**Kick-off: indoor delivery and advertising robot**

A municipal company that runs cinemas, concert halls and hospital cafés is tendering for self-driving robots that bring goods to guests and show advertisements on the way. We will offer a service robot: a lit, lockable showcase on wheels, with screens. Plan for 200 a year.

**Goods**
- 50 kg, spread over three levels; each level takes a tray 400 x 400 mm with goods 170 mm high.
- Goods are seen and reached from both long sides. Locked, the showcase withstands a 200 N tug by hand.

**Screens**
- A portrait advertising picture of at least 24 inches in front, and a touchscreen of at least 9 inches at the rear.

**Getting about**
- Aisles are 900 mm wide. The robot must turn round in one and be unloaded there.
- At most 800 mm long, 650 wide and 1500 high; at most 120 kg empty, for the venues' lifting platforms.
- 1.2 m/s on hard floors and short carpet, ramps of 5 degrees, door sills of 10 mm.
- People, furniture and open stairs are all around. It needs an emergency stop, must hold still on a ramp without power, and staff must be able to push a dead robot away.

**Power**
- Twelve hours on a charge; recharged within eight.
- It uses the venues' existing docks: two sprung contacts 70 and 98 mm above the floor, minus on the upper one, 29.2 V and 10 A, needing a landing at least 100 mm wide.

**Use and upkeep**
- Indoors, wiped daily. A spilt drink must not reach the battery.
- The venues' own technicians exchange the battery without removing covers.

We have a general fabrication and assembly shop with machining, welding, sheet work, coating and electronics benches. Regular suppliers cover castings, forgings, plastics, rubber, profiles, glass, printed parts, springs, gears and circuit boards.

The designer's answer:

**What the aisle and the ramp ask for**

I budget 93.6 kg for the empty robot, but size the running gear for 105 kg, since mass tends to grow. With 50 kg of goods that is 155 kg, or 1520 N.

On a 5 degree ramp gravity asks 1520 x sin 5° = 132 N. With about 30 N of rolling drag, two wheels of 86.5 mm radius need 162 x 0.0865 / 2 = 7.0 Nm each. Gaining 0.5 m/s² on the ramp raises that to 10.4 Nm.

To turn in 900 mm the robot must spin about its own middle. So two driven wheels stand near mid-length, with castors in front and behind.

**Keeping two tyres loaded on an uneven floor**

Six wheels on a rigid frame lose: one hollow under a tyre, and the castors carry the robot while the tyre spins. Sprung drive wheels lose too. A spring set for the full load takes too much off the castors when the robot is empty, and it weakens as the wheel drops.

I put each drive wheel and its front castor on one rocker, with no spring. The axle is 105 mm behind the pivot and the castor 142 mm ahead. With the centre of mass estimated 214 mm ahead of the rear castors, the pivots carry 1520 x 214 / 308 = 1056 N. The tyres get 142 / 247 of it, about 610 N, with the castors' loads taken at their swivels. When the castors trail by 30 mm, it is about 570 N. That share stays nearly the same empty or full. Five degrees of swing gives 9 mm at the tyre and 12 mm at the castor, and rubber buffers end it.

The rocker is milled from 6061-T6. It lies over the 4 mm steel chassis and reaches down through it to the axle. It turns on a 12 mm stainless pin in two polymer bushes. The tyre stands outboard of the rocker and the castor inboard, so their twisting partly cancels. The worse bush sees roughly 5 MPa.

The castors are bought, rated 75 kg each, and carry under 30 kg on level floor.

**Wheels that drive and hold**

A geared motor beside each wheel would take the width that the electronics between the wheels need. A hub motor with a 173 mm tyre fits outside the rocker. It is rated 7.5 Nm with an 18 Nm peak, so the ramp is inside the rating by 7 %. Its 160 rpm gives 1.45 m/s.

Its spring-applied brake holds 10 Nm, against 5.7 Nm needed on the ramp. Two brakes give 20 / 0.0865 = 231 N, which stops the loaded robot from 1.2 m/s on the level in about 0.5 m. Down the ramp only 231 - 132 = 99 N is left, and it takes 1.1 m.

**A slot for the scanner under a heavy showcase**

The front lidar needs a free view to both sides. Down in the base, the wheels and covers would block it; on the roof, it would miss legs and low furniture. I leave a 54 mm slot between base and showcase. The showcase stands on five 20 mm steel spacers welded to the base frame. Only one is in the slot, straight behind the lidar. A second lidar looks out at the rear.

A depth camera looks ahead. Four floor sensors look down for stairs, some 90 mm beyond where the trailing castors touch the floor. On floor that the camera has not seen, the robot keeps to 0.3 m/s, and in reverse to 0.15 m/s.

**Doors that open in a 900 mm aisle**

With the robot against one wall, 609 mm remains from its centre line to the other. One leaf per side would swing out to about 745 mm. Two leaves per side reach 505 mm, so there are four.

The leaves are 4 mm toughened glass. Polycarbonate of the same thickness is some 29 times softer (70 against 2.4 GPa). The glass moves an estimated 2 mm under 20 N at the seam; frameless plastic would flap.

Aluminium shoes clamp the glass, in nylon liners, at the pivots. Each leaf has two solenoid latches that stay locked without power and hold 1000 N. One sits directly behind the pull, so a tug there hardly bends the glass.

Four hollow 6063-T6 posts carry two flanged aluminium shelves at 745 and 990 mm, above a floor at 498 mm. Each level carries 164 N, so each of a shelf's four M4 screws takes 41 N.

Towards the doors each shelf turns up in a 12 mm lip, as a tray would slide off a flat edge. The lip must stay below 21 mm, since the upper locks leave 191 mm for goods 170 mm high. On the floor two bolt heads stand 8 mm up under the tray's edges. There the tray stands on two bonded 10 mm runners, whose ends rise as high as the lips.

**Touching people gently**

A hollow rubber safety edge is the foremost part. It switches within 2 mm and gives 9 mm more. At 1.5 m/s² of braking, 9 mm stops only about 0.16 m/s, so at speed the lidars and camera must slow the robot first. The stop button at the rear is 538 mm up and out of reach from the front, so a second stands on the roof. The roof leaves 32 mm for its contacts, too little for the rear one's 47 mm, so it is a flat type, 25 mm deep. A folded prop takes a blow on it down to the roof plate, as the thin ABS alone would sag. Both buttons and the edge relay lie in one wired circuit that drops the contactor and the brakes. The brake-release switch opens it too, but lifts the brakes.

**Making 200 a year**

- Chassis, shells, pan, fascia and panels are laser-cut and folded. This needs no tools of their own, and asks for straight bends and reliefs. In the thin sheets, nuts are clinched into the flat blanks before bending.
- Base frame, hood and showcase frame are each welded, then coated. The large bolted joints float by 2 to 2.5 mm to absorb weld distortion.
- Roof and wheel covers are vacuum-formed ABS, which wants draft and rounded edges. The tray runners are routed from ABS plate.
- Posts, door shoes and pulls are extrusions, so screw ports and grooves come with the profile.
- The lidar mount and the rear stop button's cover are printed in PA12.
- The grip pockets and the touchscreen housing are injection-moulded, with draft. At this volume their tools are the hardest to justify.

**Power and leads**

Twelve hours from a 25.6 V, 60 Ah pack is 1536 / 12 = 128 W on average. Screens take 35 W, computers 28 W, lights 16 W, and sensors, fan, brakes and relays about 22 W. That leaves some 27 W for driving and losses.

The pack feeds a 40 A fuse, the main switch and then two branches: contactor and servo drive, and a stabiliser for the electronics. Motor leads rise through split glands, with slack for the rockers. The showcase's leads run up the hollow rear posts, the rear stop button's under the showcase floor, and unplug at two sockets behind the rear hatch.

**Building and opening it**

The base is wired and tried while open. Then the hood is lowered over it, and the showcase frame is bolted on. Shelves, display, roof and rear panel follow, then the doors and the rear lidar. Each door hangs on its lower pin and is locked by a pivot screw through the roof. For a battery change, one unlocks the hatch, pulls one plug, removes a chock with two screws and slides the pack out under its strap.

**Check against the brief**

- Size: met, 693 x 582 x 1358 mm.
- Turning in 900 mm: met with the doors shut. The front corners sweep 856 mm, which leaves 22 mm a side, so the robot must centre itself; whether its lidars hold it that closely is to be tested.
- Unloading in the aisle: the doors clear the far wall by 104 mm. A guest has 318 mm beside the robot to stand in; whether that is enough is to be tested.
- Mass: met. The parts now add up to an estimated 105 kg, over my 93.6 kg budget but under 120.
- Trays: met on all three levels, from both sides. The narrowest entry is 459 mm between open doors and 179 mm high between a lip and the upper locks (191 - 12). That leaves 9 mm for the tray's own floor, which the buyer must confirm.
- 50 kg: load path sized; shelf sag to be tested.
- 200 N tug: met at the latches, which hold 1000 N, and at the brackets: 200 N x 47 mm on half a bracket, 82 x 3 mm, gives 76 MPa against a yield of 193. The glass round its screws and the roof plate above the brackets are to be tested. But at the pulls, 1193 mm up, the tug turns 239 Nm, and the empty robot resists with only some 1030 x 0.165 = 170 Nm: a rocker bears it 186 mm from the centre line and a rear castor 118 mm, which makes 165 mm abreast of the centre of mass. It can tip sideways; side skids that bear more than 239 / 1030 = 0.232 m out must be worked out.
- Screens: met, 27 and 10.1 inches.
- Speed: met on hard floors; short carpet to be tested. Ramp: met on peak torque, 10.4 of 18 Nm; the 7 % inside the rating rests on an estimated drag, so motor heating is to be tested.
- Sills: missed from rest. Two trailing 75 mm castors against 10 mm need about 490 N, and the tyres grip with some 340 N at a friction of 0.6. The robot must back off and take a sill at 0.5 m/s: that gives it 155 x 0.5² / 2 = 19 J, while lifting even all 1056 N on the pivots by 10 mm takes 11 J. Rolling over is to be tested, also after a stop astride the sill.
- Emergency stop: met, at the rear and on the roof. Holding on a ramp: met.
- People all around: missed. A push can tip the robot forward or sideways, and its rear has no safety edge.
- Pushing a dead robot: met. The pack's reserve frees the brakes even with the main switch off. A failed pack would leave them on, so each robot comes with a hand battery of 25.6 V and 1 Ah, which staff keep charged and plug in at the hatch in the pack's place. It feeds only the release switch, and at the two brakes' 24 W it lasts 25.6 / 24, about an hour.
- Stairs and spills: to be tested.
- Daily wiping: to be tested with the venues' cleaners, as alcohol can craze acrylic.
- Twelve hours: to be tested. Constant driving at full speed would exceed 128 W, and even 128 W empties the pack, with no reserve for the brakes. The hours of driving it allows, or a larger pack, must be worked out.
- Recharging: 60 Ah / 10 A = 6 hours plus the final taper; to be tested. Screens, computers and lights must be off meanwhile: they take 79 / 25.6 = 3.1 A and would make it 8.7 hours.
- Dock: met, strips 120 mm long at 70 and 98 mm.
- Battery exchange: met, the 300 mm wide pack leaves through a 379 mm hatch opening.
- Cost: not costed.

Trade-offs, of which I accept only the doors opened by hand: a forward push of about 90 N at 1.2 m, which is 1064 mm above the rockers' pivots, starts to lift the empty robot's rear castors (1030 x 94 / 1064). Skids under the chassis's front must catch it; their clearance over sills and ramps has to be worked out. There is no safety edge at the rear. One must be added there, in series with the front one, standing out past the touchscreen yet clear of the docks, whose outline has to be measured. With the same 9 mm of give it stops only about 0.16 m/s, which is why the robot reverses at 0.15 m/s. Even that takes 7.5 mm and leaves relay and brakes 10 ms to act, so a deeper edge or a lower speed has to be worked out. The doors are opened by hand.

**It can still topple and trap**

Neither the skids nor the rear safety edge is in the model that follows yet. Both hold up its release, and so does the sideways tipping.

design.py (build123d, millimetres) builds the pieces and their assembly, and ends with product, the parts list, where each made piece names the folder of its shop programs. Its other words: bodies: what moves as one, the first standing still; joins: how the copies of a body hold; joints: a tree, each at 0 in the pose drawn; after: joints that move first; holds_by: the pair that keeps a setting, or hand, or load; stops: copies that meet at the end of a range; rolls: how it runs on the floor; cables: drawn only; order: each copy with the way it comes from, and how far; show: about six seconds of the product at work; along: threaded on before the wire is fixed; carries: the load of its use; yearly: how many are made in a year; spec: the ratings, loads, sizes and flows of such a product; drives: what moves each axis; tools: tool points with their payload. Part 1 of 5:

FILE: design.py
"""Delivery and advertising robot: a two-wheel drive base under a lit showcase. The display looks toward -y."""

import math
from functools import cache

from build123d import *


SIDES = (1, -1)
UP, DOWN, AHEAD, ASTERN, OUT, IN = (0, 0, 1), (0, 0, -1), (0, -1, 0), (0, 1, 0), (1, 0, 0), (-1, 0, 0)
ABOVE, BELOW = (Align.CENTER, Align.CENTER, Align.MIN), (Align.CENTER, Align.CENTER, Align.MAX)
CLEAR = {3: 3.4, 4: 4.5, 5: 5.5, 6: 6.6, 8: 9}  # clearance holes
PITCH = {3: 0.5, 4: 0.7, 5: 0.8, 6: 1, 8: 1.25, 25: 1.5}
CLINCH_HOLE = {3: 4.2, 4: 5.4, 8: 10.5}
EDGE_BREAK = 0.3  # the cut edges of the large metal sheets are brushed to this radius while the blanks are flat; they are drawn square
WELD_NUT = {6: (11, 5, 8), 8: (14, 6.5, 10.5)}  # DIN 929: across flats, height, pilot and its hole

# Body
HEIGHT, NOSE, TAIL, ROOF_HALF = 1358, -338, 355, 291
HALF, FRONT, REAR, CORNER_R, BEVEL_Y = 268, -315, 310, 40, -280
FLAT, CORNER_Y = HALF - CORNER_R, REAR - CORNER_R
SKIN, SKIRT_Z, SEAM_Z, STEP_Y = 1.2, 55, 440, 75
DECK_Z, DECK_T, CASE_Z = 410, SKIN, 464

# Chassis and frame
CHASSIS_Z, CHASSIS_T, CHASSIS_HALF, GROUND_CLEAR = 104, 4, 228, 34
CHASSIS_UNDER, LASHING_D, LASHING_YS, LASHING_Z = CHASSIS_Z - CHASSIS_T, 8, (-254, -181, 236), 50
CHASSIS_FRONT, CHASSIS_REAR = FRONT + SKIN, REAR - 5  # the hood is located by the front flange alone, and hangs clear of the rear one
TUBE, TUBE_WALL, LIGHT_WALL, FRAME_X, FRAME_FRONT, FRAME_REAR = 25, 2, 1.5, 200, -222, 255
UPRIGHT_YS = (-150, FRAME_REAR)  # the front pair stands near the arms' pivots
RIVNUT_HOLE, RIVNUT_BODY, RIVNUT_HEAD, RIVNUT_HT, RIVNUT_L, RIVNUT_TL, RIVNUT_NECK = 7, 6.9, 7.9, 0.6, 12.5, 5.5, 5.6  # M5 rivet nut with a reduced head
DECK_UNDER = DECK_Z - DECK_T
RAIL_TOP, RAIL_Z, RAIL_UNDER = DECK_UNDER, DECK_UNDER - TUBE / 2, DECK_UNDER - TUBE
FLOAT_HOLE, RAIL_WASHER = 12, (5.3, 20, 3)  # a sheet on the welded frame floats 2 each way round the rivet nuts' heads
SPACER_D, SPACER_H, SPACER_CHAMFER, SPACER_THREAD, SPACER_BORE = 20, CASE_Z - RAIL_TOP, 1, 22, 26
PILOT_HOLE, PILOT_D, PILOT_L = 8, 7.9, 2  # locates a spacer on its rail for welding
SPACER_SPOTS = [(0, FRAME_FRONT), *((s * FRAME_X, y) for y in (110, FRAME_REAR) for s in SIDES)]

# Running gear
WHEEL_D, AXLE_Y, HUB_X, TYRE_FROM, TYRE_TO = 173, 17, 200, 12, 60
AXLE_Z = WHEEL_D / 2
AXLE_D, AXLE_FLAT, AXLE_L, BRAKE_D, BRAKE_L, MOTOR_L = 16, 6.5, 41, 94, 19, 30
CASTOR_X, CASTOR_ROWS = 118, (-230, 220)  # with the rear row here it stands on 10 degrees, loaded
ARM_X, ARM_W, ARM_REACH, PIVOT_Z, ARM_SWING = 163, 40, 105, 136, 5  # each arm is a rocker, with a drive wheel behind its pivot and a front castor ahead of it
PIVOT_Y, AXLE_SHOULDER = AXLE_Y - ARM_REACH, ARM_X + ARM_W / 2 - HUB_X
ARM_FOOT, ARM_LEAD = AXLE_Z + AXLE_FLAT - PIVOT_Z, CASTOR_ROWS[0] - PIVOT_Y  # from the pivot to the face that the axle's flat bears on, and to the castor
ARM_TOP, ARM_INSIDE_R, ARM_NOSE_L, ARM_NOSE_H, ARM_TAIL_H, CAP_L, CAP_H, CAP_GAP = 13, 9, 50, 33, 10, 54, 20.5, 0.5
CAP_SCREW_X, CAP_SCREW_Y, CAP_THREAD, CAP_BORE = 11, 18, 14, 17
SEAT_IN, SEAT_HALF, SEAT_T, SEAT_HOLE, SEAT_GAP, SEAT_SCREW_PITCH = -42, 36, 8, 36, 4.5, (22, 28)  # the plate between an arm and its castor
SEAT_OUT = ARM_X + ARM_W / 2 - CASTOR_X
PIN_D, PIN_PLAY, PIN_PRESS, BUSH_OD, BORE_CHAMFER, BRACKET_T, CLEVIS_L, CLEVIS_SCREW_PITCH = 12, 0.04, 0.05, 14, 0.5, 4, 60, (22, 42)
BUSH_FLANGE, ARM_END_PLAY, CLIP_END_PLAY = 1, 0.8, 0.6  # more than the bent clevis's width strays
CLEVIS_HALF, CLEVIS_RISE = (ARM_W + ARM_END_PLAY) / 2 + BUSH_FLANGE + BRACKET_T, PIVOT_Z - CHASSIS_Z
CLEVIS_LEG = CLEVIS_RISE + 15
PIN_HEAD_D, PIN_HEAD_H, PIN_GROOVE_W, PIN_GRIP, PIN_L = 17, 3, 1.1, 2 * CLEVIS_HALF + CLIP_END_PLAY, 56
BUFFER_LEVERS, BUFFER_D, BUFFER_H, BUFFER_R = (-80, 173), 20, 10, 2
FRONT_PAD, REAR_PAD = (round((abs(lever) + BUFFER_D / 2 - BUFFER_R) * math.sin(math.radians(ARM_SWING)) - (CLEVIS_RISE - BUFFER_H + BUFFER_R) * math.cos(math.radians(ARM_SWING)) + BUFFER_R, 1)
                       for lever in BUFFER_LEVERS)  # the arm's underside meets a buffer at full swing

# Battery and electronics
BATTERY, BATTERY_Y, BEARER, BEARER_X, TRAY_T = (300, 175, 200), 195, 20, 60, 1.5
BATTERY_Z = CHASSIS_Z + BEARER + TRAY_T
BATTERY_PLUG, BATTERY_PLUG_X, BATTERY_PLUG_Z = (46, 22, 30), -30, BATTERY_Z + BATTERY[2] - 20  # faces the hatch
STRAP_W, STRAP_T, STRAP_PAD, STRAP_PAD_FREE, STRAP_PAD_L, STRAP_X, STRAP_Y = 30, 2, 4, 5, 50, 171, 220
CHOCK_Y, CHOCK_L, CHOCK_FOOT, CHOCK_T = BATTERY_Y + BATTERY[1] / 2 + 0.5, 160, 17, 2
DRIVE_AT, CONVERTER_AT, STABILISER_AT, CONTACTOR_AT, MOTOR_LEAD_AT = (0, 40), (-60, -100), (0, -185), (60, -100), (100, -40)
DOCK_LEAD_AT, DOCK_LEAD_Z, EDGE_LEAD_AT = (160, 283), 80, (20, -295)
RELAY_AT, RELAY, RELAY_EAR = (-113, 40), (74, 36, 45), 43
CLIFF_X, CLIFF_YS, CLIFF, CLIFF_EAR, CLIFF_EYE = 194, (-290, 283), (22, 16, 17), 17, 10  # floor sensors, some 90 beyond the castors either way
POWER_PLUGS = {"supply": (-30, 29), "converter": (-33, -29), "navigation": (-11, -29), "display": (11, -29), "control": (33, -29), "lidars": (34, 29)}
CONTROL_PLUGS = {"supply": (38, -33), "host": (24, -33), "drive bus": (8, -33), "battery bus": (-8, -33), "edge": (-23, -33), "fan": (-36, -33),
                 "stop": (-36, 33), "left lock": (-20, 33), "right lock": (-4, 33), "lights": (11, 33), "brakes": (24, 33), "contactor": (37, 33), "link": (-49, -22),
                 "front floor": (49, -4), "rear floor": (49, 10)}
LIGHT_PLUGS = {"front light": (42, -22), "front post light": (42, -11), "roof light": (42, 0), "rear post light": (42, 11), "corner light": (42, 22)}  # of the roof board's right half
LOCK_PLUGS, TRUNK_PLUG, ROOF_BOARD_Y, ROOF_BOARD_LIFT = {"top lock": (25, -10), "low lock": (25, 10)}, (0, 30), -10, 5
PILLAR_H, RACK_T, RACK_HALF, RACK_FROM, RACK_TO = 90, 2, 148, -247, -44
RACK_Z = CHASSIS_Z + PILLAR_H + RACK_T
BOARD, BOARD_HOLES, BOARD_X, BOARD_Y, BOARD_LIFT = (110, 80, 1.6), (100, 70), 60, -88, 8
COMPUTER, COMPUTER_X, COMPUTER_Y, COMPUTER_HOLES = (108, 106, 42), 62, -192, 75
CARRIER_Y, CARRIER_T, CARRIER_HALF, FAN_Z, FAN_HOLES, CAMERA_Z = -287, 2, 63, 162, 71.5, 386
STAY_W, STAY_RELIEF, STAY_END = 24, 4, FRAME_FRONT + TUBE / 2  # two stays tie the carrier's top to the front rail
STAY_X = CARRIER_HALF - STAY_W / 2
SWITCH_PLATE_Y, SWITCH_PLATE_T, SWITCH_PLATE_HALF, SWITCH_Z = FRAME_REAR + TUBE / 2, 2, 187, 358
FUSE_X, SWITCH_X, RELEASE_X, SOCKET_X, SOCKET_PLUG = 38, 98, -98, 158, (19, 19, 24)
PANEL_UNIT, TERMINAL_X, TERMINAL_L = (56, 36, 34), 10, 8
SWITCH_BACK = SWITCH_PLATE_Y - PANEL_UNIT[2]

# Covers of the base
COVER_HALF, COVER_TOP_HALF, COVER_Z, COVER_SHOULDER, COVER_TOP, COVER_T, COVER_R, COVER_LAP = 140, 49, 62, 278, 367, 3, 6, 17
DOME_R, DOME_STEP, DOME_CAP_R, COVER_SCREW_AT, COVER_SCREW_Z = 66, 12, 43, 132, 80
HATCH_HALF, HATCH_Z, HATCH_TOP, HATCH_R, HATCH_GAP, LOCK_Z, KEEPER = 188, 120, 398, 12, 1.5, 378, 15
HINGE_Y, HINGE_Z, HINGE_L, KNUCKLE_D, KNUCKLES = REAR + 1, HATCH_Z - 3, 350, 5, 7
MARKER, MARKER_Z = (290, 35, 0.8), 210
GRIP, GRIP_Y, GRIP_Z, GRIP_DEEP, GRIP_R, GRIP_EDGE_R, GRIP_WALL, GRIP_STUD = (71, 118), 220, 371, 10, 5, 2, 2.5, 42
SIDE_PINHOLE, DOCK_PINHOLE, DOCK_PINHOLE_D = (-78, 393), (27, 111), 2
VENT_HALF, VENT_Z, VENT_TOP, SLOT, SLOT_X, SLOT_Z, SLOT_PITCH = 97, 106, 407, (75, 6.5), 45.5, 164, 14.2
READER, READER_Z, PEEP_Z, PEEP_TOP, PEEP_HALF, PEEP_LOW_HALF, PEEP_T = (56, 30), 356, 377, 396, 70, 33, 2
BUMPER_Z, BUMPER_H, BUMPER_T, BUMPER_R, BUMPER_SCREW_X, EDGE_WALL, EDGE_SHORT, EDGE_SEAM = 53, 18, 8, 6, 205, 2, 8, 0.6
DOCK_HALF, DOCK_Z, DOCK_TOP, DOCK_Y, DOCK_BEVEL = 68, 62, 108, 338, 2
STRIP, STRIP_R, STRIP_ZS, STRIP_SINK, STRIP_SCREW_X = (120, 12, 4), 3, (70, 98), 2.5, 25
STRIP_RECESS = (STRIP[0] + 0.6, STRIP[1] + 0.6, STRIP_R + 0.3)
DOCK_ROOM, DOCK_ROOM_Y, DOCK_ROOM_Z, DOCK_SINK_D = (84, 40, 6), DOCK_Y - STRIP_SINK - 4, sum(STRIP_ZS) / 2, 8  # room for the leads
LUG_ROOM, LUG_ROOM_Y, LUG_X, LUG_T, LUG_REACH, LUG_L, LUG_WASHER = (30, 40, 6), DOCK_Y - STRIP_SINK + 0.5, 8, 1, 10, 12, (4.3, 9, 1)  # the lugs lie on the strips themselves
DOCK_SCREW_X, DOCK_SPACER, DOCK_SPACER_HOLE = 52, (4.3, 8, REAR - CHASSIS_REAR), 13  # the block stands on the chassis, through the hood
LIDAR_BASE, LIDAR_HEAD, LIDAR_HOLES, LIDAR_Y, LIDAR_PLATE_T, REAR_LIDAR_Z = (56, 42, 24), (40, 18), 18, -275, 8, 421
GROMMET_HOLE, GROMMET_ROOM, THIN_LEAD_HOLE, THIN_LEAD_ROOM = 12, 16, 5, 9
GLAND_D, TOUCH_HOLE, TOUCH_ROOM = 25, 20, 24  # holes that pass a lead with its plug
MOTOR_LEAD_D, MOTOR_LEAD_Y, MOTOR_LEAD_Z = 9, AXLE_Y + 36, 66  # where it enters the brake's housing
REAR_LIDAR_Y, REAR_LIDAR_LEAD_Z = TAIL - LIDAR_BASE[1] / 2, REAR_LIDAR_Z + 9

# Showcase
PAN_T, BEAM, FLOOR_T, SILL_X, NOTCH_Y, TRIM = 2, 30, 2, 250, 157, 8
PAN_TOP = CASE_Z + PAN_T
FLOOR_Z = PAN_TOP + BEAM + FLOOR_T
COLLAR_HOLE_Z, COLLAR_SLOT, COLLAR_SLOT_Y, COLLAR_HOLE_YS = 488, (10, 3), 169, (226, 235)
BEAM_END, FOOT_T, PIVOT_EAR, FLOOR_LIP = 268, 6, 11, 12
SLEEVE_D, SLEEVE_BORE, CASE_WASHER = 18, 13, (8.4, 23, 4)  # the showcase floats 2.5 each way on its M8 bolts
CEILING_Z, CEILING_T, ROOF_Z, ROOF_T, ROOF_R, ROOF_EDGE_R, ROOF_DRAFT, ROOF_FRONT = 1240, 3, 1275.5, 2.5, 62, 14, 4, -312
LOFT_FLOOR = CEILING_Z + CEILING_T
SHOULDER_X, POST_FRONT, POST_FACE, POST_IN, REAR_POST_IN, POST_WALL, POST_PAD = 283, -268, -241, 216, 208, 2.5, 5.5
POST_OUT, POST_EDGE_R = SHOULDER_X - SKIN, 1
PORT_BOSS, PORT_THREAD = 12, 16  # screw ports of the posts
FRONT_PORTS = [(POST_IN + PORT_BOSS / 2, POST_FRONT + PORT_BOSS / 2), (POST_OUT - PORT_BOSS, POST_FRONT + PORT_BOSS / 2)]
REAR_PORTS = [(REAR_POST_IN + PORT_BOSS / 2, CORNER_Y + PORT_BOSS / 2), (HALF - PORT_BOSS, CORNER_Y + PORT_BOSS / 2)]
TRUNK_AT, TRUNK_D, BRANCH_D, BRANCH_Y, SPEAKER_LEAD_Z = (236, 289), 24, 14, 293, 1060  # cable ways of the rear posts
DISPLAY_LEAD_AT, TOUCH_LEAD_Y, LOCK_LEAD_X, LIGHT_LEAD_YS = (100, -286), 272, 205, (POST_FACE + 9, CORNER_Y - 9)  # cable ways of the roof plate
SHELF_ZS, SHELF_T, SHELF_HALF, SHELF_SCREW_X, SHELF_SCREW_DROP = (745, 990), 2, 245, 236, 14
SHELF_LIP, RUNNER_W, RUNNER_H, RUNNER_AT = 12, 20, 10, 125  # over a lip, 179 remain under the upper locks
BULKHEAD_T, BULKHEAD_HALF = 1.5, 250
DISPLAY_Z, PICTURE, GLASS, GLASS_R, GASKET_T = 842, (336, 598), (360, 626, 3), 22, 4
APERTURE = (PICTURE[0] + 2, PICTURE[1] + 2)
BEZEL, BEZEL_R, BEZEL_CHAMFER, DOTS_X, DOTS_Z, DOTS_L, DOTS_W = (424, 716, 6), 35, 2.5, 193, 862, 635, 7
BEZEL_NOTCH, PINHOLE_D, BEZEL_PINHOLE, PANEL_PINHOLE_Z = (160, 125, 20), 3, (4, 516), 556
DOTS_LEAD_Z = DOTS_Z + DOTS_L / 2 - 4
BROW_Y, BROW_Z, BROW_TOP, BROW_HALF, BROW_WING, BROW_SCREW_Z, BROW_HOLE_D, BROW_HOLE_Z = -324, 1223, 1277, 256, (274, -304), 1255, 5, 1236
PANEL_T, PANEL_TOP, PANEL_SCREW_X, WINDOW_HALF, WINDOW_R, WINDOWS, PANE_T, PANE_LAP = 1.5, 1277.5, 219, 120, 14, ((565, 895), (938, 1165)), 3, 8
PANEL_IN = REAR - PANEL_T
PANEL_FOOT, PANEL_FOOT_HALF = 24, REAR_POST_IN - 3  # the flange that ties its lower edge to the floor
BAR_Z, BAR_T = (WINDOWS[0][1] + WINDOWS[1][0]) / 2, 2
WINDOW_TRIM, TAB_X, TAB_W, TAB_SCREW_Z = (130, 14, 3), 135, 24, 1226
SPEAKER_X, SPEAKER_Z, SPEAKER_APART, SPEAKER_EAR, STOP_Z = 160, 1038, 120, 101, 538
STOP_HALF, STOP_FRONT, STOP_TOP, STOP_WALL = 46, 259, 556.5, 2  # the cover of the stop button's contacts
STOP_EAR, STOP_EAR_AT, STOP_LEAD_AT = (18, 16, 5), (55, 295), (-34, 272)
ROOF_STOP_Y, ROOF_STOP_DEEP, PROP_HALF, PROP_W, PROP_T = -200, 25, 30, 36, 2  # the second stop button, and the prop under it
TOUCH, TOUCH_LEAN, TOUCH_GLASS, TOUCH_WALL, TOUCH_R, TOUCH_EDGE_R, DRAFT = (238, 180, 39), 13, (221, 159, 3), 2.5, 5, 3.5, 1
TOUCH_PINHOLE_Y, TOUCH_PINHOLE_ZS = 76, (-21, -30)
TOUCH_LEAD_Z, NUT_PLATE, NUT_PLATE_Z = 1221, (200, 44, 6), 1206
TOUCH_Z = HEIGHT - TOUCH[1] * math.cos(math.radians(TOUCH_LEAN))
LIGHT_X, LIGHT, LIGHT_Z, LIGHT_L, CORNER_LIGHT_L, GROOVE = 250, 8, 506, 726, 736, (5, 3)
ROOF_LIGHT_X, ROOF_LIGHT_L, SILL_SCREW_Y, SILL_SCREW_Z = 254.5, 460, 135, 486

# Doors
DOOR_X, DOOR_T, SEAM_Y, LEAF_REACH, LEAF_HEEL, SEAM_GAP, LEAF_R, LEAF_INSIDE_R = 266.5, 4, 15, 240, 12, 3, 3, 6
SHOE_FROM, SHOE_TO, SHOE_W, SHOE_H, SHOE_SLOT, SHOE_PINS = -7, 33, 16, 26, 13, (2, 24)
LINER_T, SHOE_PLAY = 1, 0.5  # between glass and shoe
DOOR_PIN_D, DOOR_PIN_L, DOOR_PIN_AF, DOOR_PIN_COLLAR, DOOR_PIN_STUD, DOOR_BUSH_OD = 6, 6, 12, 2, 7, 8
SHOE_LIFT, HEADROOM = DOOR_PIN_COLLAR + BUSH_FLANGE, DOOR_PIN_L + 1  # on the pin's collar and the bush's flange; with its pivot screw out, an open door lifts off that pin
SHOE_PIN_Z, SHOE_TOP, FRONT_SEAT = SHOE_H - 6, CEILING_Z - HEADROOM - BUSH_FLANGE, PAN_TOP + FOOT_T
PIVOT_NUT, PIVOT_HEAD, PIVOT_THREAD, PIVOT_POINT, PLUG_HOLE, PLUG_HEAD, PLUG_DEEP = (12.7, 5.5), (12, 5), 13, 10, 13, (16.5, 1.5), 9.5  # the upper pivots, screwed in through the roof; their shoulders stay 2.5 over the bushes, more than glass and posts stray
PULL_FROM, PULL_L, PULL_Z, PULL_H, PULL_OUT, PULL_T, PULL_SCREW_Z = 137, 100, 1185, 30, 20, 5, 8
LATCH_OFF, BUTTON_D, BUTTON_T, BUTTON_CHAMFER = 30, 22, 6, 1
LATCH_AT, LATCH_ZS = LEAF_REACH - LATCH_OFF, (482, PULL_Z + PULL_SCREW_Z)
PULL_PITCH = 2 * (LATCH_AT - PULL_FROM) - PULL_L  # the upper stud is one of the pull's two screws, so that a tug goes straight into its latch
GLASS_HOLE, GLASS_BUSH, PULL_WASHER = 7, (4.2, 6.8, 2.8, 16), (4.3, 12, 1)  # a nylon bush from each face keeps the screws off the glass
STUD_AF, STUD_COLLAR, STUD_NECK, STUD_HEAD, STUD_THREAD = 14, 2, (5, 5), (11, 4), 11
LATCH_BODY, LATCH_W, LATCH_EARS, LATCH_LEAD, LATCH_LEAD_D, LATCH_MOUTH = (-10, 38), 22, (-15.5, 43.5), 24, 12, 13  # measured from its stud, away from the seam
LATCH_T, BOLT, BOLT_TRAVEL = DOOR_X - DOOR_T / 2 - 1 - STUD_COLLAR - SILL_X, (15, 12, 2.5), 4
LOCK_SHEET, LOCK_FLANGE, LOCK_HALF, LOCK_LOW, LOCK_SCREW_AT = 3, 30, 82, LATCH_ZS[1] - 12, (SILL_X - 21, 60)  # the upper latches' bracket

# Units as sold: castor, stop button, pillars, circlip, cable clip
CASTOR_D = 75  # wheel diameter
CASTOR_W = 25  # tread width
CASTOR_H = 100  # total height, floor to plate top
CASTOR_PL = 77  # plate length
CASTOR_PW = 67  # plate width
CASTOR_PT = 2.5  # plate thickness
CASTOR_HX = 61.5  # bolt holes apart, along the plate's length
CASTOR_HY = 51.5  # bolt holes apart, along its width
CASTOR_HOLE = 8.2  # bolt hole
CASTOR_OFF = 30  # axle behind the swivel axis
CASTOR_HUB = 32  # hub length, between the fork's legs
CASTOR_AXLE = 8  # axle bolt
CASTOR_T = 2.5  # fork sheet thickness
CASTOR_RACE = 50  # diameter of the swivel bearing
CASTOR_RH = 9  # height of the swivel bearing
STOP_D = 22  # threaded body in the hole
STOP_COLLAR = 29.5  # collar diameter
STOP_COLLAR_H = 11  # collar height
STOP_HEAD = 30  # mushroom head diameter
STOP_HEAD_H = 19  # head height
STOP_RISE = 39  # head's top above the panel, without a key
STOP_TRAVEL = 5  # travel to the latch
STOP_KEY_D = 0  # lock barrel in the head, 0 for twist release
STOP_PANEL = 2  # panel thickness that it is drawn for
STOP_MAX_PANEL = 5  # thickest panel
STOP_NUT = 29  # fixing ring diameter
STOP_NUT_H = 6  # fixing ring height
STOP_DEEP = 47  # depth behind the panel's front, without solder tabs
STOP_BLOCK_W = 10  # width of one contact block
STOP_BLOCK_L = 38  # length of the contact blocks
STOP_BLOCKS = 2  # contact blocks side by side
STOP_SCREW = 5.5  # head of a terminal screw, turned from behind (0: solder tabs)
STOP_TERM_W = 0  # solder tab's width (0: screw terminals)
STOP_TERM_T = 0  # solder tab's thickness
STOP_TERM_L = 0  # solder tab's length
PILLAR_AF, PILLAR_THREAD, ROOF_PILLAR_H = 7, 8, 30  # M4 pillars: across flats, length of a thread; height under the roof
CIRCLIP_T = 1  # ring thickness
CIRCLIP_LUG = 3.3  # height of the lugs, across the ring
CIRCLIP_B = 1.8  # ring's width opposite the gap
CIRCLIP_HOLE = 1.7  # plier holes
CIRCLIP_WIDE = 3.4  # width of a lug, along the ring
CIRCLIP_GROOVE = 11.5  # groove diameter
CIRCLIP_GAP = 3.3  # gap between the lugs, fitted
CLIP_D = 3  # diameter of the cable that it holds
CLIP_W = 10  # width of the band
CLIP_T = 1.2  # thickness of the band
CLIP_SCREW = 9.5  # from the cable's axis to the screw
CLIP_END = 14.5  # from the cable's axis to the legs' end


def at(x, y, z, way=UP, across=None):
    """A place whose own z points along way."""
    return Location(Plane((x, y, z), x_dir=across, z_dir=way))


def pair(x, y, z, way=UP):
    """A place on the right and its mirror on the left."""
    return [at(s * x, y, z, (s * way[0], way[1], way[2])) for s in SIDES]


def behind(places, depth):
    """The far side of the work, looking out from it."""
    return [place * Location((0, 0, -depth), (180, 0, 0)) for place in places]


def grid(dx, dy):
    return [(i * dx / 2, j * dy / 2) for i in SIDES for j in SIDES]


def level(z):
    return Plane.XY.offset(z)


def facing(y):
    """Sketches in x and z; extrudes toward the front."""
    return Plane.XZ.offset(-y)


def symmetric(points):
    """The right half of an outline, completed by its mirror."""
    return [*points, *((-p[0], *p[1:]) for p in reversed(points))]


def outline(points):
    """A face through (x, y) or (x, y, radius) corners."""
    corners, ends = [Vector(*p[:2]) for p in points], []
    for k, (corner, point) in enumerate(zip(corners, points)):
        radius = point[2] if len(point) > 2 else 0
        back, on = (corners[k - 1] - corner).normalized(), (corners[(k + 1) % len(corners)] - corner).normalized()
        half = math.radians(back.get_angle(on)) / 2
        reach = radius / math.tan(half)
        ends.append((corner + back * reach, corner + (back + on).normalized() * (radius / math.sin(half) - radius) if radius else None, corner + on * reach))
    edges = []
    for (start, middle, end), (following, _, _) in zip(ends, ends[1:] + ends[:1]):
        edges += [Edge.make_three_point_arc(start, middle, end)] if middle is not None else []
        edges += [Edge.make_line(end, following)] if (following - end).length > 1e-6 else []
    return Face(Wire(edges))


def inset(points, t):
    """The same path, t further to its left."""
    corners = [Vector(*p[:2]) for p in points]
    lefts = [Vector(0, 0, 1).cross(b - a).normalized() for a, b in zip(corners, corners[1:])]
    return [tuple(c + (a + b) * (t / (1 + a.dot(b))))[:2] for c, a, b in zip(corners, lefts[:1] + lefts, lefts + lefts[-1:])]


def folded(points, t):
    """The section of a sheet that lies to the left of the path. A corner's third number is its inside radius, else t."""
    near, far = [p[:2] for p in points], inset(points, t)
    for k in range(1, len(points) - 1):
        a, b, c = (Vector(*p[:2]) for p in points[k - 1:k + 2])
        radius, turns_left = points[k][2] if len(points[k]) > 2 else t, (b - a).cross(c - b).Z > 0
        near[k], far[k] = (*near[k], radius + t * turns_left), (*far[k], radius + t * (not turns_left))
    return outline(near + far[::-1])


def holes(places, d, depth=12):
    """Holes into the piece being built, along the shanks of the screws at these places."""
    with Locations(*places):
        Cylinder(d / 2, depth, align=BELOW, mode=Mode.SUBTRACT)


def turned(points):
    """A solid of revolution about z from (radius, z) corners."""
    with BuildPart() as body:
        with BuildSketch(Plane.XZ):
            add(outline(points))
        revolve(axis=Axis.Z)
    return body.part


def washer(bore, across, t):
    return ring(bore / 2, across / 2, 0, t)


def corners_of(body):
    """The edges at which two faces meet at an angle."""
    faces = body.faces()
    normals = lambda edge: [face.normal_at(edge @ 0.5) for face in faces if edge in face.edges()]
    return [edge for edge in body.edges() if normals(edge)[0].get_angle(normals(edge)[-1]) > 5]


def ring(inner, outer, low, high):
    return turned([(inner, low), (outer, low), (outer, high), (inner, high)])


# Where the units stand
CASTORS = [at(s * CASTOR_X, y, CASTOR_H, UP, AHEAD) for y in CASTOR_ROWS for s in SIDES]
CASTOR_PLATES = [castor * Rot(0, 0, 90) for castor in CASTORS]
HUBS = [at(s * HUB_X, AXLE_Y, AXLE_Z, (s, 0, 0), UP) for s in SIDES]
HUB_BEARINGS = [hub * Pos(0, 0, z) for hub in HUBS for z in (9, 48)]
ARMS = [Pos(s * ARM_X, PIVOT_Y, PIVOT_Z) for s in SIDES]
CAPS = [Pos(s * ARM_X, AXLE_Y, AXLE_Z) for s in SIDES]
ARM_BUSHES = [arm * at(s * ARM_W / 2, 0, 0, (s, 0, 0)) for arm in ARMS for s in SIDES]
ARM_PINS = pair(ARM_X - CLEVIS_HALF, PIVOT_Y, PIVOT_Z, IN)
CLEVISES = [at(s * ARM_X, PIVOT_Y, CHASSIS_Z, UP, OUT) for s in SIDES]
SEATS = [at(s * CASTOR_X, CASTOR_ROWS[0], CASTOR_H, UP, (s, 0, 0)) for s in SIDES]
BUFFERS = [at(s * ARM_X, PIVOT_Y + lever, CHASSIS_Z) for s in SIDES for lever in BUFFER_LEVERS]
UPRIGHTS = [Pos(s * FRAME_X, y, CHASSIS_Z) for y in UPRIGHT_YS for s in SIDES]
EDGE_RELAY = at(*RELAY_AT, CHASSIS_Z, UP, ASTERN)
CLIFF_SENSORS = [Pos(s * CLIFF_X, y, CHASSIS_Z) for y in CLIFF_YS for s in SIDES]
PILLARS = [*pair(128, -150, CHASSIS_Z), *pair(128, -55, CHASSIS_Z)]
BOARDS = [Pos(s * BOARD_X, BOARD_Y, RACK_Z + BOARD_LIFT) for s in SIDES]
ROOF_BOARD = Pos(0, ROOF_BOARD_Y, LOFT_FLOOR + ROOF_BOARD_LIFT)
PANEL_UNITS = {x: at(x, SWITCH_PLATE_Y, SWITCH_Z, ASTERN, IN) for x in (SWITCH_X, FUSE_X, RELEASE_X, SOCKET_X, -SOCKET_X)}
COMPUTERS = [Pos(s * COMPUTER_X, COMPUTER_Y, RACK_Z) for s in SIDES]
COVERS = [at(s * HALF, AXLE_Y, AXLE_Z, (s, 0, 0), (0, s, 0)) for s in SIDES]
GRIPS = [at(s * (HALF - SKIN), GRIP_Y, GRIP_Z, (s, 0, 0), ASTERN) for s in SIDES]
LIDARS = [Pos(0, LIDAR_Y, DECK_Z + LIDAR_PLATE_T), Pos(0, REAR_LIDAR_Y, REAR_LIDAR_Z)]
LOCK, STOP = at(0, REAR, LOCK_Z, ASTERN, UP), at(0, REAR, STOP_Z, ASTERN, UP)
ROOF_STOP = at(0, ROOF_STOP_Y, ROOF_Z)
SPEAKERS = [at(s * SPEAKER_X, PANEL_IN, SPEAKER_Z, AHEAD, OUT) for s in SIDES]
TOUCH_FACE = at(0, TAIL, TOUCH_Z, ASTERN, IN) * Rot(-TOUCH_LEAN, 0, 0) * Pos(0, TOUCH[1] / 2, 0)
GLANDS = pair(*MOTOR_LEAD_AT, CHASSIS_Z)
LEAD_GROMMETS = [*pair(*DOCK_LEAD_AT, CHASSIS_Z), at(*EDGE_LEAD_AT, CHASSIS_Z)]
STRIPS = [at(0, DOCK_Y - STRIP_SINK, z, ASTERN, (s, 0, 0)) for s, z in zip(SIDES, STRIP_ZS)]
LUGS = [at(s * LUG_X, DOCK_Y - STRIP_SINK, z, AHEAD, (0, 0, s)) for s, z in zip(SIDES, STRIP_ZS)]
DOCK_GROMMETS = pair(LUG_X, CHASSIS_REAR - CHASSIS_T, DOCK_LEAD_Z, AHEAD)
SHEET_GROMMETS = [at(0, LIDAR_Y, DECK_UNDER, DOWN), at(0, REAR - SKIN, REAR_LIDAR_LEAD_Z, AHEAD)]
EDGE_Z = BUMPER_Z + BUMPER_H / 2
EDGE_GROMMET, TOUCH_GROMMET = at(EDGE_LEAD_AT[0], CHASSIS_FRONT + CHASSIS_T, EDGE_Z, ASTERN), at(0, PANEL_IN, TOUCH_LEAD_Z, AHEAD)
FLOOR_WAYS = pair(*TRUNK_AT, FLOOR_Z - FLOOR_T, DOWN)
ROOF_WAYS = [*pair(*TRUNK_AT, LOFT_FLOOR), *pair(*DISPLAY_LEAD_AT, LOFT_FLOOR), at(0, TOUCH_LEAD_Y, LOFT_FLOOR)]
ROOF_BRANCHES = [*pair(LOCK_LEAD_X, SEAM_Y, LOFT_FLOOR), *(way for y in LIGHT_LEAD_YS for way in pair(LIGHT_X, y, LOFT_FLOOR))]
POST_BRANCHES, FLOOR_BRANCH = pair(REAR_POST_IN, BRANCH_Y, SPEAKER_LEAD_Z, IN), at(*STOP_LEAD_AT, FLOOR_Z)
CORNER_LIGHTS = [at(s * FLAT, CORNER_Y, FLOOR_Z - FLOOR_T, UP, (s, 1, 0)) * Pos(CORNER_R - GROOVE[1], 0, 0) for s in SIDES]

# Each door: its side, the way its leaf points from the pivot (+1: astern), and the top of the plate that it stands on
DOORS = [(s, way, FRONT_SEAT if way > 0 else FLOOR_Z) for way in SIDES for s in SIDES]
LEAVES = [at(s * DOOR_X, SEAM_Y - way * LEAF_REACH, 0, UP, (0, way, 0)) for s, way, _ in DOORS]
OUTWARD = [-s * way for s, way, _ in DOORS]  # the leaf's own y on the outside
SHOES = [leaf * place for leaf, (_, _, z) in zip(LEAVES, DOORS) for place in (Pos(0, 0, z + SHOE_LIFT), Location((0, 0, SHOE_TOP), (180, 0, 0)))]
PULLS = [leaf * at(PULL_FROM + PULL_L / 2, o * (DOOR_T / 2 + 1), PULL_Z, UP, (0, o, 0)) for leaf, o in zip(LEAVES, OUTWARD)]
LEAF_HOLES = [*((LATCH_AT, z) for z in LATCH_ZS), (LATCH_AT - PULL_PITCH, LATCH_ZS[1])]
INNER_BUSHES = [leaf * at(x, -o * DOOR_T / 2, z, (0, -o, 0)) for x, z in LEAF_HOLES for leaf, o in zip(LEAVES, OUTWARD)]
OUTER_BUSHES = behind(INNER_BUSHES, DOOR_T)
LATCH_STUDS, PULL_WASHERS, BUTTONS = ([bush * Pos(0, 0, 1) for bush in bushes] for bushes in (INNER_BUSHES[:8], INNER_BUSHES[8:], OUTER_BUSHES[:4]))
LATCHES = [at(s * SILL_X, SEAM_Y - way * LATCH_OFF, z, (s, 0, 0), (0, -way, 0)) for z in LATCH_ZS for s, way, _ in DOORS]
LATCH_LEADS = [latch * Pos(LATCH_LEAD, 0, 0) for latch in LATCHES]
LOCK_BRACKETS = [at(0, SEAM_Y, 0, UP, (s, 0, 0)) for s in SIDES]
LOW_PINS = [leaf * at(0, 0, z) for leaf, (_, _, z) in zip(LEAVES, DOORS)]
PIVOT_NUTS, PIVOT_SCREWS, ROOF_PLUGS = ([leaf * at(0, 0, z) for leaf in LEAVES] for z in (LOFT_FLOOR, LOFT_FLOOR + PIVOT_NUT[1], ROOF_Z))

# Where the fasteners sit: the middle of the bearing face, looking out of the work
SEAT_BOLTS, CASTOR_BOLTS = ([plate * at(x, y, -CASTOR_PT, DOWN) for plate in row for x, y in grid(CASTOR_HX, CASTOR_HY)] for row in (CASTOR_PLATES[:2], CASTOR_PLATES[2:]))
CAP_SCREWS = [cap * at(x, y, AXLE_FLAT - CAP_GAP - CAP_H, DOWN) for cap in CAPS for x, y in grid(2 * CAP_SCREW_X, 2 * CAP_SCREW_Y)]
SEAT_SCREWS = [seat * at(ARM_X - CASTOR_X + x, y, SEAT_T + ARM_NOSE_H) for seat in SEATS for x, y in grid(*SEAT_SCREW_PITCH)]
CLEVIS_SCREWS = [clevis * at(x, y, BRACKET_T) for clevis in CLEVISES for x, y in grid(*CLEVIS_SCREW_PITCH)]
CASTOR_NUTS = behind(CASTOR_BOLTS, CASTOR_PT + CHASSIS_T)
SUSPENSION_NUTS = behind(CLEVIS_SCREWS, BRACKET_T + CHASSIS_T) + behind(BUFFERS, CHASSIS_T)
STRAP_SCREWS = pair(STRAP_X, STRAP_Y, CHASSIS_Z + STRAP_T)
CHOCK_SCREWS = pair(50, CHOCK_Y + CHOCK_FOOT - 6, CHASSIS_Z + CHOCK_T)
UNIT_SCREWS = [at(x + s * ear, y, CHASSIS_Z + 3) for (x, y), ear in ((DRIVE_AT, 82), (CONVERTER_AT, 43), (STABILISER_AT, 43), (CONTACTOR_AT, 27)) for s in SIDES]
SENSOR_SCREWS = [unit * at(s * ear, 0, 3) for unit, ear in ((EDGE_RELAY, RELAY_EAR), *((sensor, CLIFF_EAR) for sensor in CLIFF_SENSORS)) for s in SIDES]
RACK_SCREWS = [pillar * Pos(0, 0, PILLAR_H + RACK_T) for pillar in PILLARS]
BOARD_SCREWS = [board * at(x, y, BOARD[2]) for board in BOARDS for x, y in grid(*BOARD_HOLES)]
BOARD_STANDOFFS = [screw * Pos(0, 0, -BOARD[2] - BOARD_LIFT - RACK_T) for screw in BOARD_SCREWS]
ROOF_BOARD_SCREWS = [ROOF_BOARD * at(x, y, BOARD[2]) for x, y in grid(*BOARD_HOLES)]
ROOF_STANDOFFS = [screw * Pos(0, 0, -BOARD[2] - ROOF_BOARD_LIFT - CEILING_T) for screw in ROOF_BOARD_SCREWS]
COMPUTER_SCREWS = [computer * at(x, y, -RACK_T, DOWN) for computer in COMPUTERS for x, y in grid(COMPUTER_HOLES, COMPUTER_HOLES)]  # VESA 75
CARRIER_SCREWS = pair(53, CARRIER_Y + 19, CHASSIS_Z + CARRIER_T)
FAN_SCREWS = [at(x, CARRIER_Y + CARRIER_T + 25, FAN_Z + z, ASTERN) for x, z in grid(FAN_HOLES, FAN_HOLES)]
CAMERA_SCREWS = pair(22.5, CARRIER_Y + CARRIER_T, CAMERA_Z, ASTERN)
SWITCH_SCREWS = [unit * at(s * 22, 0, SWITCH_PLATE_T) for unit in PANEL_UNITS.values() for s in SIDES]
DECK_NUTS = [*pair(140, FRAME_FRONT, RAIL_TOP), *pair(FRAME_X, -160, RAIL_TOP), *pair(FRAME_X, 30, RAIL_TOP)]
SIDE_RAIL_NUTS, FRONT_RAIL_NUTS = [Pos(-FRAME_X, 0, 0) * nut for nut in DECK_NUTS[2::2]], DECK_NUTS[:2]
REAR_RAIL_NUTS = [nut for x in (60, 160) for nut in pair(x, SWITCH_PLATE_Y, RAIL_Z, ASTERN)]
DECK_WASHERS, SWITCH_PLATE_WASHERS = [nut * Pos(0, 0, DECK_T) for nut in DECK_NUTS], [nut * Pos(0, 0, SWITCH_PLATE_T) for nut in REAR_RAIL_NUTS]
STAY_NUTS = pair(STAY_X, FRAME_FRONT, RAIL_UNDER, DOWN)
STAY_WASHERS = [nut * Pos(0, 0, CARRIER_T) for nut in STAY_NUTS]
DECK_SCREWS, SWITCH_PLATE_SCREWS, STAY_SCREWS = ([seat * Pos(0, 0, RAIL_WASHER[2]) for seat in seats] for seats in (DECK_WASHERS, SWITCH_PLATE_WASHERS, STAY_WASHERS))
FRONT_LIDAR_SCREWS = pair(LIDAR_HOLES, LIDAR_Y, DECK_UNDER, DOWN)
REAR_LIDAR_SCREWS = pair(LIDAR_HOLES, REAR_LIDAR_Y, REAR_LIDAR_Z - 4, DOWN)
MOUNT_SCREWS = [*pair(20, REAR + 3, 452, ASTERN), at(0, REAR + 3, 485, ASTERN)]
COVER_SCREWS = [at(s * (HALF + COVER_T), AXLE_Y + end * COVER_SCREW_AT, COVER_SCREW_Z, (s, 0, 0)) for s in SIDES for end in SIDES]
VENT_SCREWS = [*pair(89, FRONT - SKIN, VENT_TOP - 6, AHEAD), *pair(89, FRONT - SKIN, VENT_Z + 6, AHEAD)]
BUMPER_SCREWS = [at(x, CHASSIS_FRONT + CHASSIS_T, EDGE_Z, ASTERN) for x in (-BUMPER_SCREW_X, 0, BUMPER_SCREW_X)]  # from behind the chassis's flange
BUMPER_INSERTS = [screw * Pos(0, 0, -CHASSIS_T - SKIN) for screw in BUMPER_SCREWS]
DOCK_SCREWS = pair(DOCK_SCREW_X, REAR + 16, DOCK_ROOM_Z, ASTERN)
STRIP_SCREWS = [screw for z in STRIP_ZS for screw in pair(STRIP_SCREW_X, DOCK_ROOM_Y, z, AHEAD)]
LUG_SCREWS = [lug * Pos(0, 0, LUG_T + LUG_WASHER[2]) for lug in LUGS]
GRIP_STUDS = [grip * at(end * GRIP_STUD, 0, SKIN, DOWN) for grip in GRIPS for end in SIDES]
CASE_SEATS = [at(x, y, FLOOR_Z) for x, y in SPACER_SPOTS]
FRONT_FOOT_SCREWS = [screw for port in FRONT_PORTS for screw in pair(*port, CASE_Z, DOWN)]
REAR_FOOT_SCREWS = [screw for port in REAR_PORTS for screw in pair(*port, FLOOR_Z - FLOOR_T - FOOT_T, DOWN)]
HEAD_SCREWS = [screw for port in FRONT_PORTS + REAR_PORTS for screw in pair(*port, LOFT_FLOOR)]
LATCH_SCREWS = [latch * at(x, 0, 3) for latch in LATCHES for x in LATCH_EARS]
LATCH_NUTS = behind(LATCH_SCREWS[:8], 3 + PAN_T) + behind(LATCH_SCREWS[8:], 3 + LOCK_SHEET)
BRACKET_SCREWS = [bracket * at(LOCK_SCREW_AT[0], end * LOCK_SCREW_AT[1], CEILING_Z - LOCK_SHEET, DOWN) for bracket in LOCK_BRACKETS for end in SIDES]
SILL_SCREWS = [at(s * SILL_X, SILL_SCREW_Y, SILL_SCREW_Z, (s, 0, 0), UP) for s in SIDES]
CLIPS = [at(s * (SILL_X - PAN_T), SILL_SCREW_Y, SILL_SCREW_Z - CLIP_SCREW, (-s, 0, 0), UP) for s in SIDES]
SHELF_SCREWS = [screw for z in SHELF_ZS for y, way in ((POST_FACE + SHELF_T, ASTERN), (CORNER_Y - SHELF_T, AHEAD)) for screw in pair(SHELF_SCREW_X, y, z - SHELF_SCREW_DROP, way)]
BULKHEAD_SCREWS = [screw for z in (540, 870, 1200) for screw in pair(SHELF_SCREW_X, POST_FRONT - BULKHEAD_T, z, AHEAD)]
DISPLAY_SCREWS = [at(x, POST_FRONT, DISPLAY_Z + z, ASTERN) for x, z in grid(100, 200)]  # VESA 200 x 100, upright
FASCIA_SCREWS = [screw for k in range(5) for screw in pair(SHOULDER_X, POST_FACE - 8, 540 + 160 * k, OUT)]
CHIN_SCREWS = pair(181, FRONT, CASE_Z + 12, AHEAD)
PANEL_SCREWS = [screw for k in range(5) for screw in pair(PANEL_SCREW_X, REAR, 560 + 167 * k, ASTERN)]
TAB_SCREWS = pair(TAB_X, REAR, TAB_SCREW_Z, ASTERN)
BROW_SCREWS = [at(x, BROW_Y, BROW_SCREW_Z, AHEAD) for x in (-182, 0, 182)]
ROOF_PILLARS = [at(x, y, LOFT_FLOOR) for x, y in grid(320, 400)]
ROOF_SCREWS = [at(x, y, ROOF_Z) for x, y in grid(320, 400)]
WINDOW_SCREWS = [screw for z in (WINDOWS[0][1] - 13, WINDOWS[1][0] + 13) for screw in pair(72, PANEL_IN, z, ASTERN)]
BAR_STUDS = pair(50, REAR, BAR_Z, AHEAD)
SPEAKER_STUDS = [speaker * at(0, end * SPEAKER_EAR, -PANEL_T) for speaker in SPEAKERS for end in SIDES]
STOP_SCREWS = pair(*STOP_EAR_AT, FLOOR_Z + PANEL_T + STOP_EAR[2])
TOUCH_SCREWS = [*pair(90, PANEL_IN, 1226, AHEAD), *pair(50, PANEL_IN, 1213, AHEAD)]  # from inside the showcase
SHOE_SCREWS = [shoe * at(x, SHOE_W / 2, SHOE_PIN_Z, ASTERN) for shoe in SHOES for x in SHOE_PINS]
PULL_SCREWS = [seat * Pos(0, 0, PULL_WASHER[2]) for seat in PULL_WASHERS]

# Screws of castors, suspension, battery and posts, and the doors' pins, studs and screws, go in with medium thread locker; none of them passes through acrylic or ABS
FASTENERS = {
    "Castor bolt": ("ISO4762 M8x16", CASTOR_BOLTS),
    "Cap screw": ("ISO4762 M6x30", CAP_SCREWS),
    "Seat bolt": ("ISO4762 M8x10", SEAT_BOLTS),
    "Clevis screw": ("ISO7380 M6x16", CLEVIS_SCREWS),
    "Seat screw": ("ISO4762 M6x40", SEAT_SCREWS),
    "Strap screw": ("ISO7380 M4x8", STRAP_SCREWS),
    "Chock screw": ("ISO7380 M4x8", CHOCK_SCREWS),
    "Unit screw": ("ISO7380 M4x8", UNIT_SCREWS),
    "Sensor screw": ("ISO7380 M4x8", SENSOR_SCREWS),
    "Rack screw": ("ISO7380 M4x8", RACK_SCREWS),
    "Board screw": ("ISO7380 M3x6", BOARD_SCREWS),
    "Board standoff": ("STANDOFF M3x10", BOARD_STANDOFFS),
    "Roof board screw": ("ISO7380 M3x6", ROOF_BOARD_SCREWS),
    "Roof board standoff": ("STANDOFF M3x8", ROOF_STANDOFFS),

    "Computer screw": ("ISO7380 M4x8", COMPUTER_SCREWS),
    "Carrier screw": ("ISO7380 M4x8", CARRIER_SCREWS),
    "Stay screw": ("ISO7380 M5x16", STAY_SCREWS),
    "Fan screw": ("ISO4762 M4x30", FAN_SCREWS),
    "Fan nut": ("CLINCH M4", behind(FAN_SCREWS, 25 + CARRIER_T)),
    "Camera screw": ("ISO7380 M3x6", CAMERA_SCREWS),
    "Switch plate screw": ("ISO7380 M5x16", SWITCH_PLATE_SCREWS),
    "Switch screw": ("ISO7380 M4x8", SWITCH_SCREWS),
    "Deck screw": ("ISO7380 M5x16", DECK_SCREWS),
    "Front lidar screw": ("ISO7380 M3x14", FRONT_LIDAR_SCREWS),
    "Rear lidar screw": ("ISO7380 M3x8", REAR_LIDAR_SCREWS),
    "Mount screw": ("ISO7380 M4x8", MOUNT_SCREWS),
    "Mount nut": ("CLINCH M4", behind(MOUNT_SCREWS, 3 + SKIN)),
    "Cover screw": ("ISO7380 M4x8", COVER_SCREWS),
    "Cover nut": ("CLINCH M4", behind(COVER_SCREWS, COVER_T + SKIN)),
    "Vent screw": ("ISO7380 M3x6", VENT_SCREWS),
    "Vent nut": ("CLINCH M3", behind(VENT_SCREWS, 2 * SKIN)),
    "Bumper screw": ("ISO4762 M4x12", BUMPER_SCREWS),
    "Bumper insert": ("INSERT M4x6", BUMPER_INSERTS),
    "Dock screw": ("ISO4762 M4x25", DOCK_SCREWS),
    "Strip screw": ("ISO7380 M4x8", STRIP_SCREWS),
    "Lug screw": ("ISO7380 M4x6", LUG_SCREWS),
    "Grip stud": ("STUD M3x8", GRIP_STUDS),
    "Grip nut": ("ISO4032 M3", [stud * Pos(0, 0, SKIN + GRIP_WALL) for stud in GRIP_STUDS]),
    "Case bolt": ("ISO7380 M8x50", [seat * Pos(0, 0, CASE_WASHER[2]) for seat in CASE_SEATS]),
    "Front foot screw": ("ISO7380 M6x20", FRONT_FOOT_SCREWS),
    "Rear foot screw": ("ISO7380 M6x20", REAR_FOOT_SCREWS),
    "Head screw": ("ISO7380 M6x16", HEAD_SCREWS),
    "Latch screw": ("ISO7380 M4x8", LATCH_SCREWS),
    "Latch nut": ("CLINCH M4", LATCH_NUTS),
    "Bracket screw": ("ISO7380 M4x8", BRACKET_SCREWS),
    "Bracket nut": ("CLINCH M4", behind(BRACKET_SCREWS, LOCK_SHEET + CEILING_T)),
    "Sill screw": ("ISO7380 M4x10", SILL_SCREWS),
    "Sill nut": ("ISO4032 M4", behind(SILL_SCREWS, PAN_T + 2 * CLIP_T)),
    "Shelf screw": ("ISO7380 M4x8", SHELF_SCREWS),
    "Bulkhead screw": ("ISO7380 M4x8", BULKHEAD_SCREWS),
    "Display screw": ("ISO7380 M4x8", DISPLAY_SCREWS),
    "Fascia screw": ("ISO7380 M4x8", FASCIA_SCREWS),
    "Chin screw": ("ISO7380 M4x8", CHIN_SCREWS),
    "Chin nut": ("CLINCH M4", behind(CHIN_SCREWS, SKIN + PAN_T)),
    "Panel screw": ("ISO7380 M4x8", PANEL_SCREWS),
    "Tab screw": ("ISO7380 M4x8", TAB_SCREWS),
    "Tab nut": ("CLINCH M4", behind(TAB_SCREWS, PANEL_T + CEILING_T)),
    "Brow screw": ("ISO7380 M4x8", BROW_SCREWS),
    "Brow nut": ("CLINCH M4", behind(BROW_SCREWS, SKIN + CEILING_T)),
    "Ceiling screw": ("ISO7380 M4x8", behind(ROOF_PILLARS, CEILING_T)),
    "Roof screw": ("ISO7380 M4x8", ROOF_SCREWS),
    "Window screw": ("ISO7380 M4x8", WINDOW_SCREWS),
    "Window nut": ("CLINCH M4", behind(WINDOW_SCREWS, PANE_T + BAR_T)),
    "Bar stud": ("STUD M3x10", BAR_STUDS),
    "Bar nut": ("ISO4032 M3", [stud * Pos(0, 0, PANEL_T + PANE_T + BAR_T) for stud in BAR_STUDS]),
    "Speaker stud": ("STUD M3x8", SPEAKER_STUDS),
    "Speaker nut": ("ISO4032 M3", [stud * Pos(0, 0, PANEL_T + 3) for stud in SPEAKER_STUDS]),
    "Stop cover screw": ("ISO7380 M4x12", STOP_SCREWS),
    "Stop cover nut": ("CLINCH M4", behind(STOP_SCREWS, STOP_EAR[2] + PANEL_T + FLOOR_T)),
    "Touch screw": ("ISO7380 M4x10", TOUCH_SCREWS),
    "Shoe screw": ("ISO4026 M4x5", SHOE_SCREWS),
    "Pull screw": ("ISO7380 M4x12", PULL_SCREWS),
}


# ---------------------------------------------------------------- chassis and frame
CHASSIS_TAPS = PILLARS + CARRIER_SCREWS + STRAP_SCREWS + CHOCK_SCREWS + UNIT_SCREWS + SENSOR_SCREWS


def make_chassis():
    with BuildPart() as chassis:
        with BuildSketch(Plane.YZ):
            add(folded([(CHASSIS_REAR, SKIRT_Z + 1), (CHASSIS_REAR, CHASSIS_Z), (CHASSIS_FRONT, CHASSIS_Z), (CHASSIS_FRONT, SKIRT_Z - 1)], CHASSIS_T))
        extrude(amount=CHASSIS_HALF - 10, both=True)
        with BuildSketch(facing(285)):
            add(folded(symmetric([(CHASSIS_HALF, GROUND_CLEAR), (CHASSIS_HALF, CHASSIS_Z)]), CHASSIS_T))
        extrude(amount=570)
        with BuildSketch():  # room for the tyre, the brake and the arm's head
            add(outline([(240, -78), (240, 116), (203, 116, 8), (203, 72, 4), (139, 72, 8), (139, -44, 8), (203, -44, 4), (203, -78, 8)]))
            with Locations((CASTOR_X + (SEAT_IN + SEAT_OUT) / 2, CASTOR_ROWS[0])):  # and for the front castor's seat
                RectangleRounded(SEAT_OUT - SEAT_IN + 2 * SEAT_GAP, 2 * (SEAT_HALF + SEAT_GAP), 8)
            mirror(about=Plane.YZ)
            with Locations((0, BATTERY_Y)):  # lightening, under the battery
                RectangleRounded(2 * BEARER_X - 36, 150, 15)
        extrude(amount=CHASSIS_Z, mode=Mode.SUBTRACT)
        holes(CASTOR_NUTS, WELD_NUT[8][2])
        holes(SUSPENSION_NUTS, WELD_NUT[6][2])
        holes(CHASSIS_TAPS, 4)
        holes(DOCK_SCREWS, 4, 25)
        holes(BUMPER_SCREWS, CLEAR[4])
        holes(GLANDS, GLAND_D)
        holes(CLIFF_SENSORS, CLIFF_EYE + 1)
        holes(UPRIGHTS, 7)  # vents of the welded tubes
        holes([eye for y in LASHING_YS for eye in pair(CHASSIS_HALF, y, LASHING_Z, OUT)], LASHING_D)
        holes(LEAD_GROMMETS + DOCK_GROMMETS, 8)
        holes([EDGE_GROMMET], THIN_LEAD_HOLE)
    return chassis.part


def square_tube(size, wall):
    outer, inner = (outline([(i * w / 2, j * w / 2, r) for i, j in ((1, 1), (-1, 1), (-1, -1), (1, -1))]) for w, r in ((size, wall + 1), (size - 2 * wall, 1)))
    return outer - inner


UPRIGHT_L = RAIL_UNDER - CHASSIS_Z
RAIL_SPAN, CROSS_HALF = (FRAME_FRONT - TUBE / 2, FRAME_REAR + TUBE / 2), FRAME_X - TUBE / 2
BEARER_L, KEEPER_L, KEEPER_Z, CROSS_BEAM_HALF = 160, 340, HATCH_TOP + KEEPER / 2 - 5, FRAME_X - BEAM / 2
BEAM_Z = PAN_TOP + BEAM / 2
CROSS_BEARER_HALF, UNDER_Z = CHASSIS_HALF - 2 * CHASSIS_T - 0.5, CHASSIS_UNDER - BEARER / 2
BEARERS = [Pos(s * x, y, z) for x, y, z in ((BEARER_X, BATTERY_Y, CHASSIS_Z + BEARER / 2), (FRAME_X, PIVOT_Y - (BEARER + BEARER_L) / 2, UNDER_Z)) for s in SIDES]  # under the battery, and under the front uprights
FRONT_PILOTS, SIDE_PILOTS = [at(*SPACER_SPOTS[0], RAIL_TOP)], [at(0, y, RAIL_TOP) for _, y in SPACER_SPOTS[1::2]]


def make_upright():
    with BuildPart() as upright:
        with BuildSketch():
            add(square_tube(TUBE, LIGHT_WALL))
        extrude(amount=UPRIGHT_L)
    return upright.part


def make_side_rail():
    with BuildPart() as rail:
        with BuildSketch(facing(RAIL_SPAN[1])):
            with Locations((0, RAIL_Z)):
                add(square_tube(TUBE, TUBE_WALL))
        extrude(amount=RAIL_SPAN[1] - RAIL_SPAN[0])
        holes(SIDE_RAIL_NUTS, RIVNUT_HOLE)
        holes(SIDE_PILOTS, PILOT_HOLE)
    return rail.part


def cross_rail(y, nuts, pilots=()):
    with BuildPart() as rail:
        with BuildSketch(Plane.YZ):
            with Locations((y, RAIL_Z)):
                add(square_tube(TUBE, TUBE_WALL))
        extrude(amount=CROSS_HALF, both=True)
        holes(nuts, RIVNUT_HOLE)
        if pilots:
            holes(pilots, PILOT_HOLE)
    return rail.part


def make_front_rail():
    return cross_rail(FRAME_FRONT, FRONT_RAIL_NUTS + STAY_NUTS, FRONT_PILOTS)


def make_rear_rail():
    return cross_rail(FRAME_REAR, REAR_RAIL_NUTS)


def make_spacer():
    with BuildPart() as spacer:
        Cylinder(SPACER_D / 2, SPACER_H, align=ABOVE)
        chamfer(spacer.edges().filter_by(GeomType.CIRCLE).sort_by(Axis.Z)[-1], SPACER_CHAMFER)
        Cylinder(PILOT_D / 2, PILOT_L, align=BELOW)
        holes([at(0, 0, SPACER_H)], 8, SPACER_THREAD)
        holes([at(0, 0, SPACER_H)], 6.8, SPACER_BORE)
    return spacer.part


def make_bearer():
    with BuildPart() as bearer:
        with BuildSketch(Plane.XZ):
            add(square_tube(BEARER, LIGHT_WALL))
        extrude(amount=BEARER_L / 2, both=True)
    return bearer.part


def make_cross_bearer():
    with BuildPart() as bearer:  # stiffens the chassis under the arms' pivots
        with BuildSketch(Plane.YZ):
            add(square_tube(BEARER, LIGHT_WALL))
        extrude(amount=CROSS_BEARER_HALF, both=True)
    return bearer.part


def make_battery_tray():
    half, front, rear = BATTERY[0] / 2, -BATTERY[1] / 2 - 2 * TRAY_T, BATTERY[1] / 2
    with BuildPart() as tray:
        with BuildSketch(Plane.YZ):  # the lip in front stops the battery
            add(folded([(front, 25), (front, 0), (rear, 0)], TRAY_T))
        extrude(amount=half - 5, both=True)
    return tray.part


def make_battery_strap():
    leg, top = BATTERY[0] / 2 + 3 + STRAP_T, BATTERY_Z + BATTERY[2] + STRAP_PAD + STRAP_T
    with BuildPart() as strap:
        with BuildSketch(facing(STRAP_Y)):
            add(folded(symmetric([(STRAP_X + 11, CHASSIS_Z + STRAP_T), (leg, CHASSIS_Z + STRAP_T), (leg, top)]), STRAP_T))
        extrude(amount=STRAP_W / 2, both=True)
        holes(STRAP_SCREWS, CLEAR[4])
    return strap.part
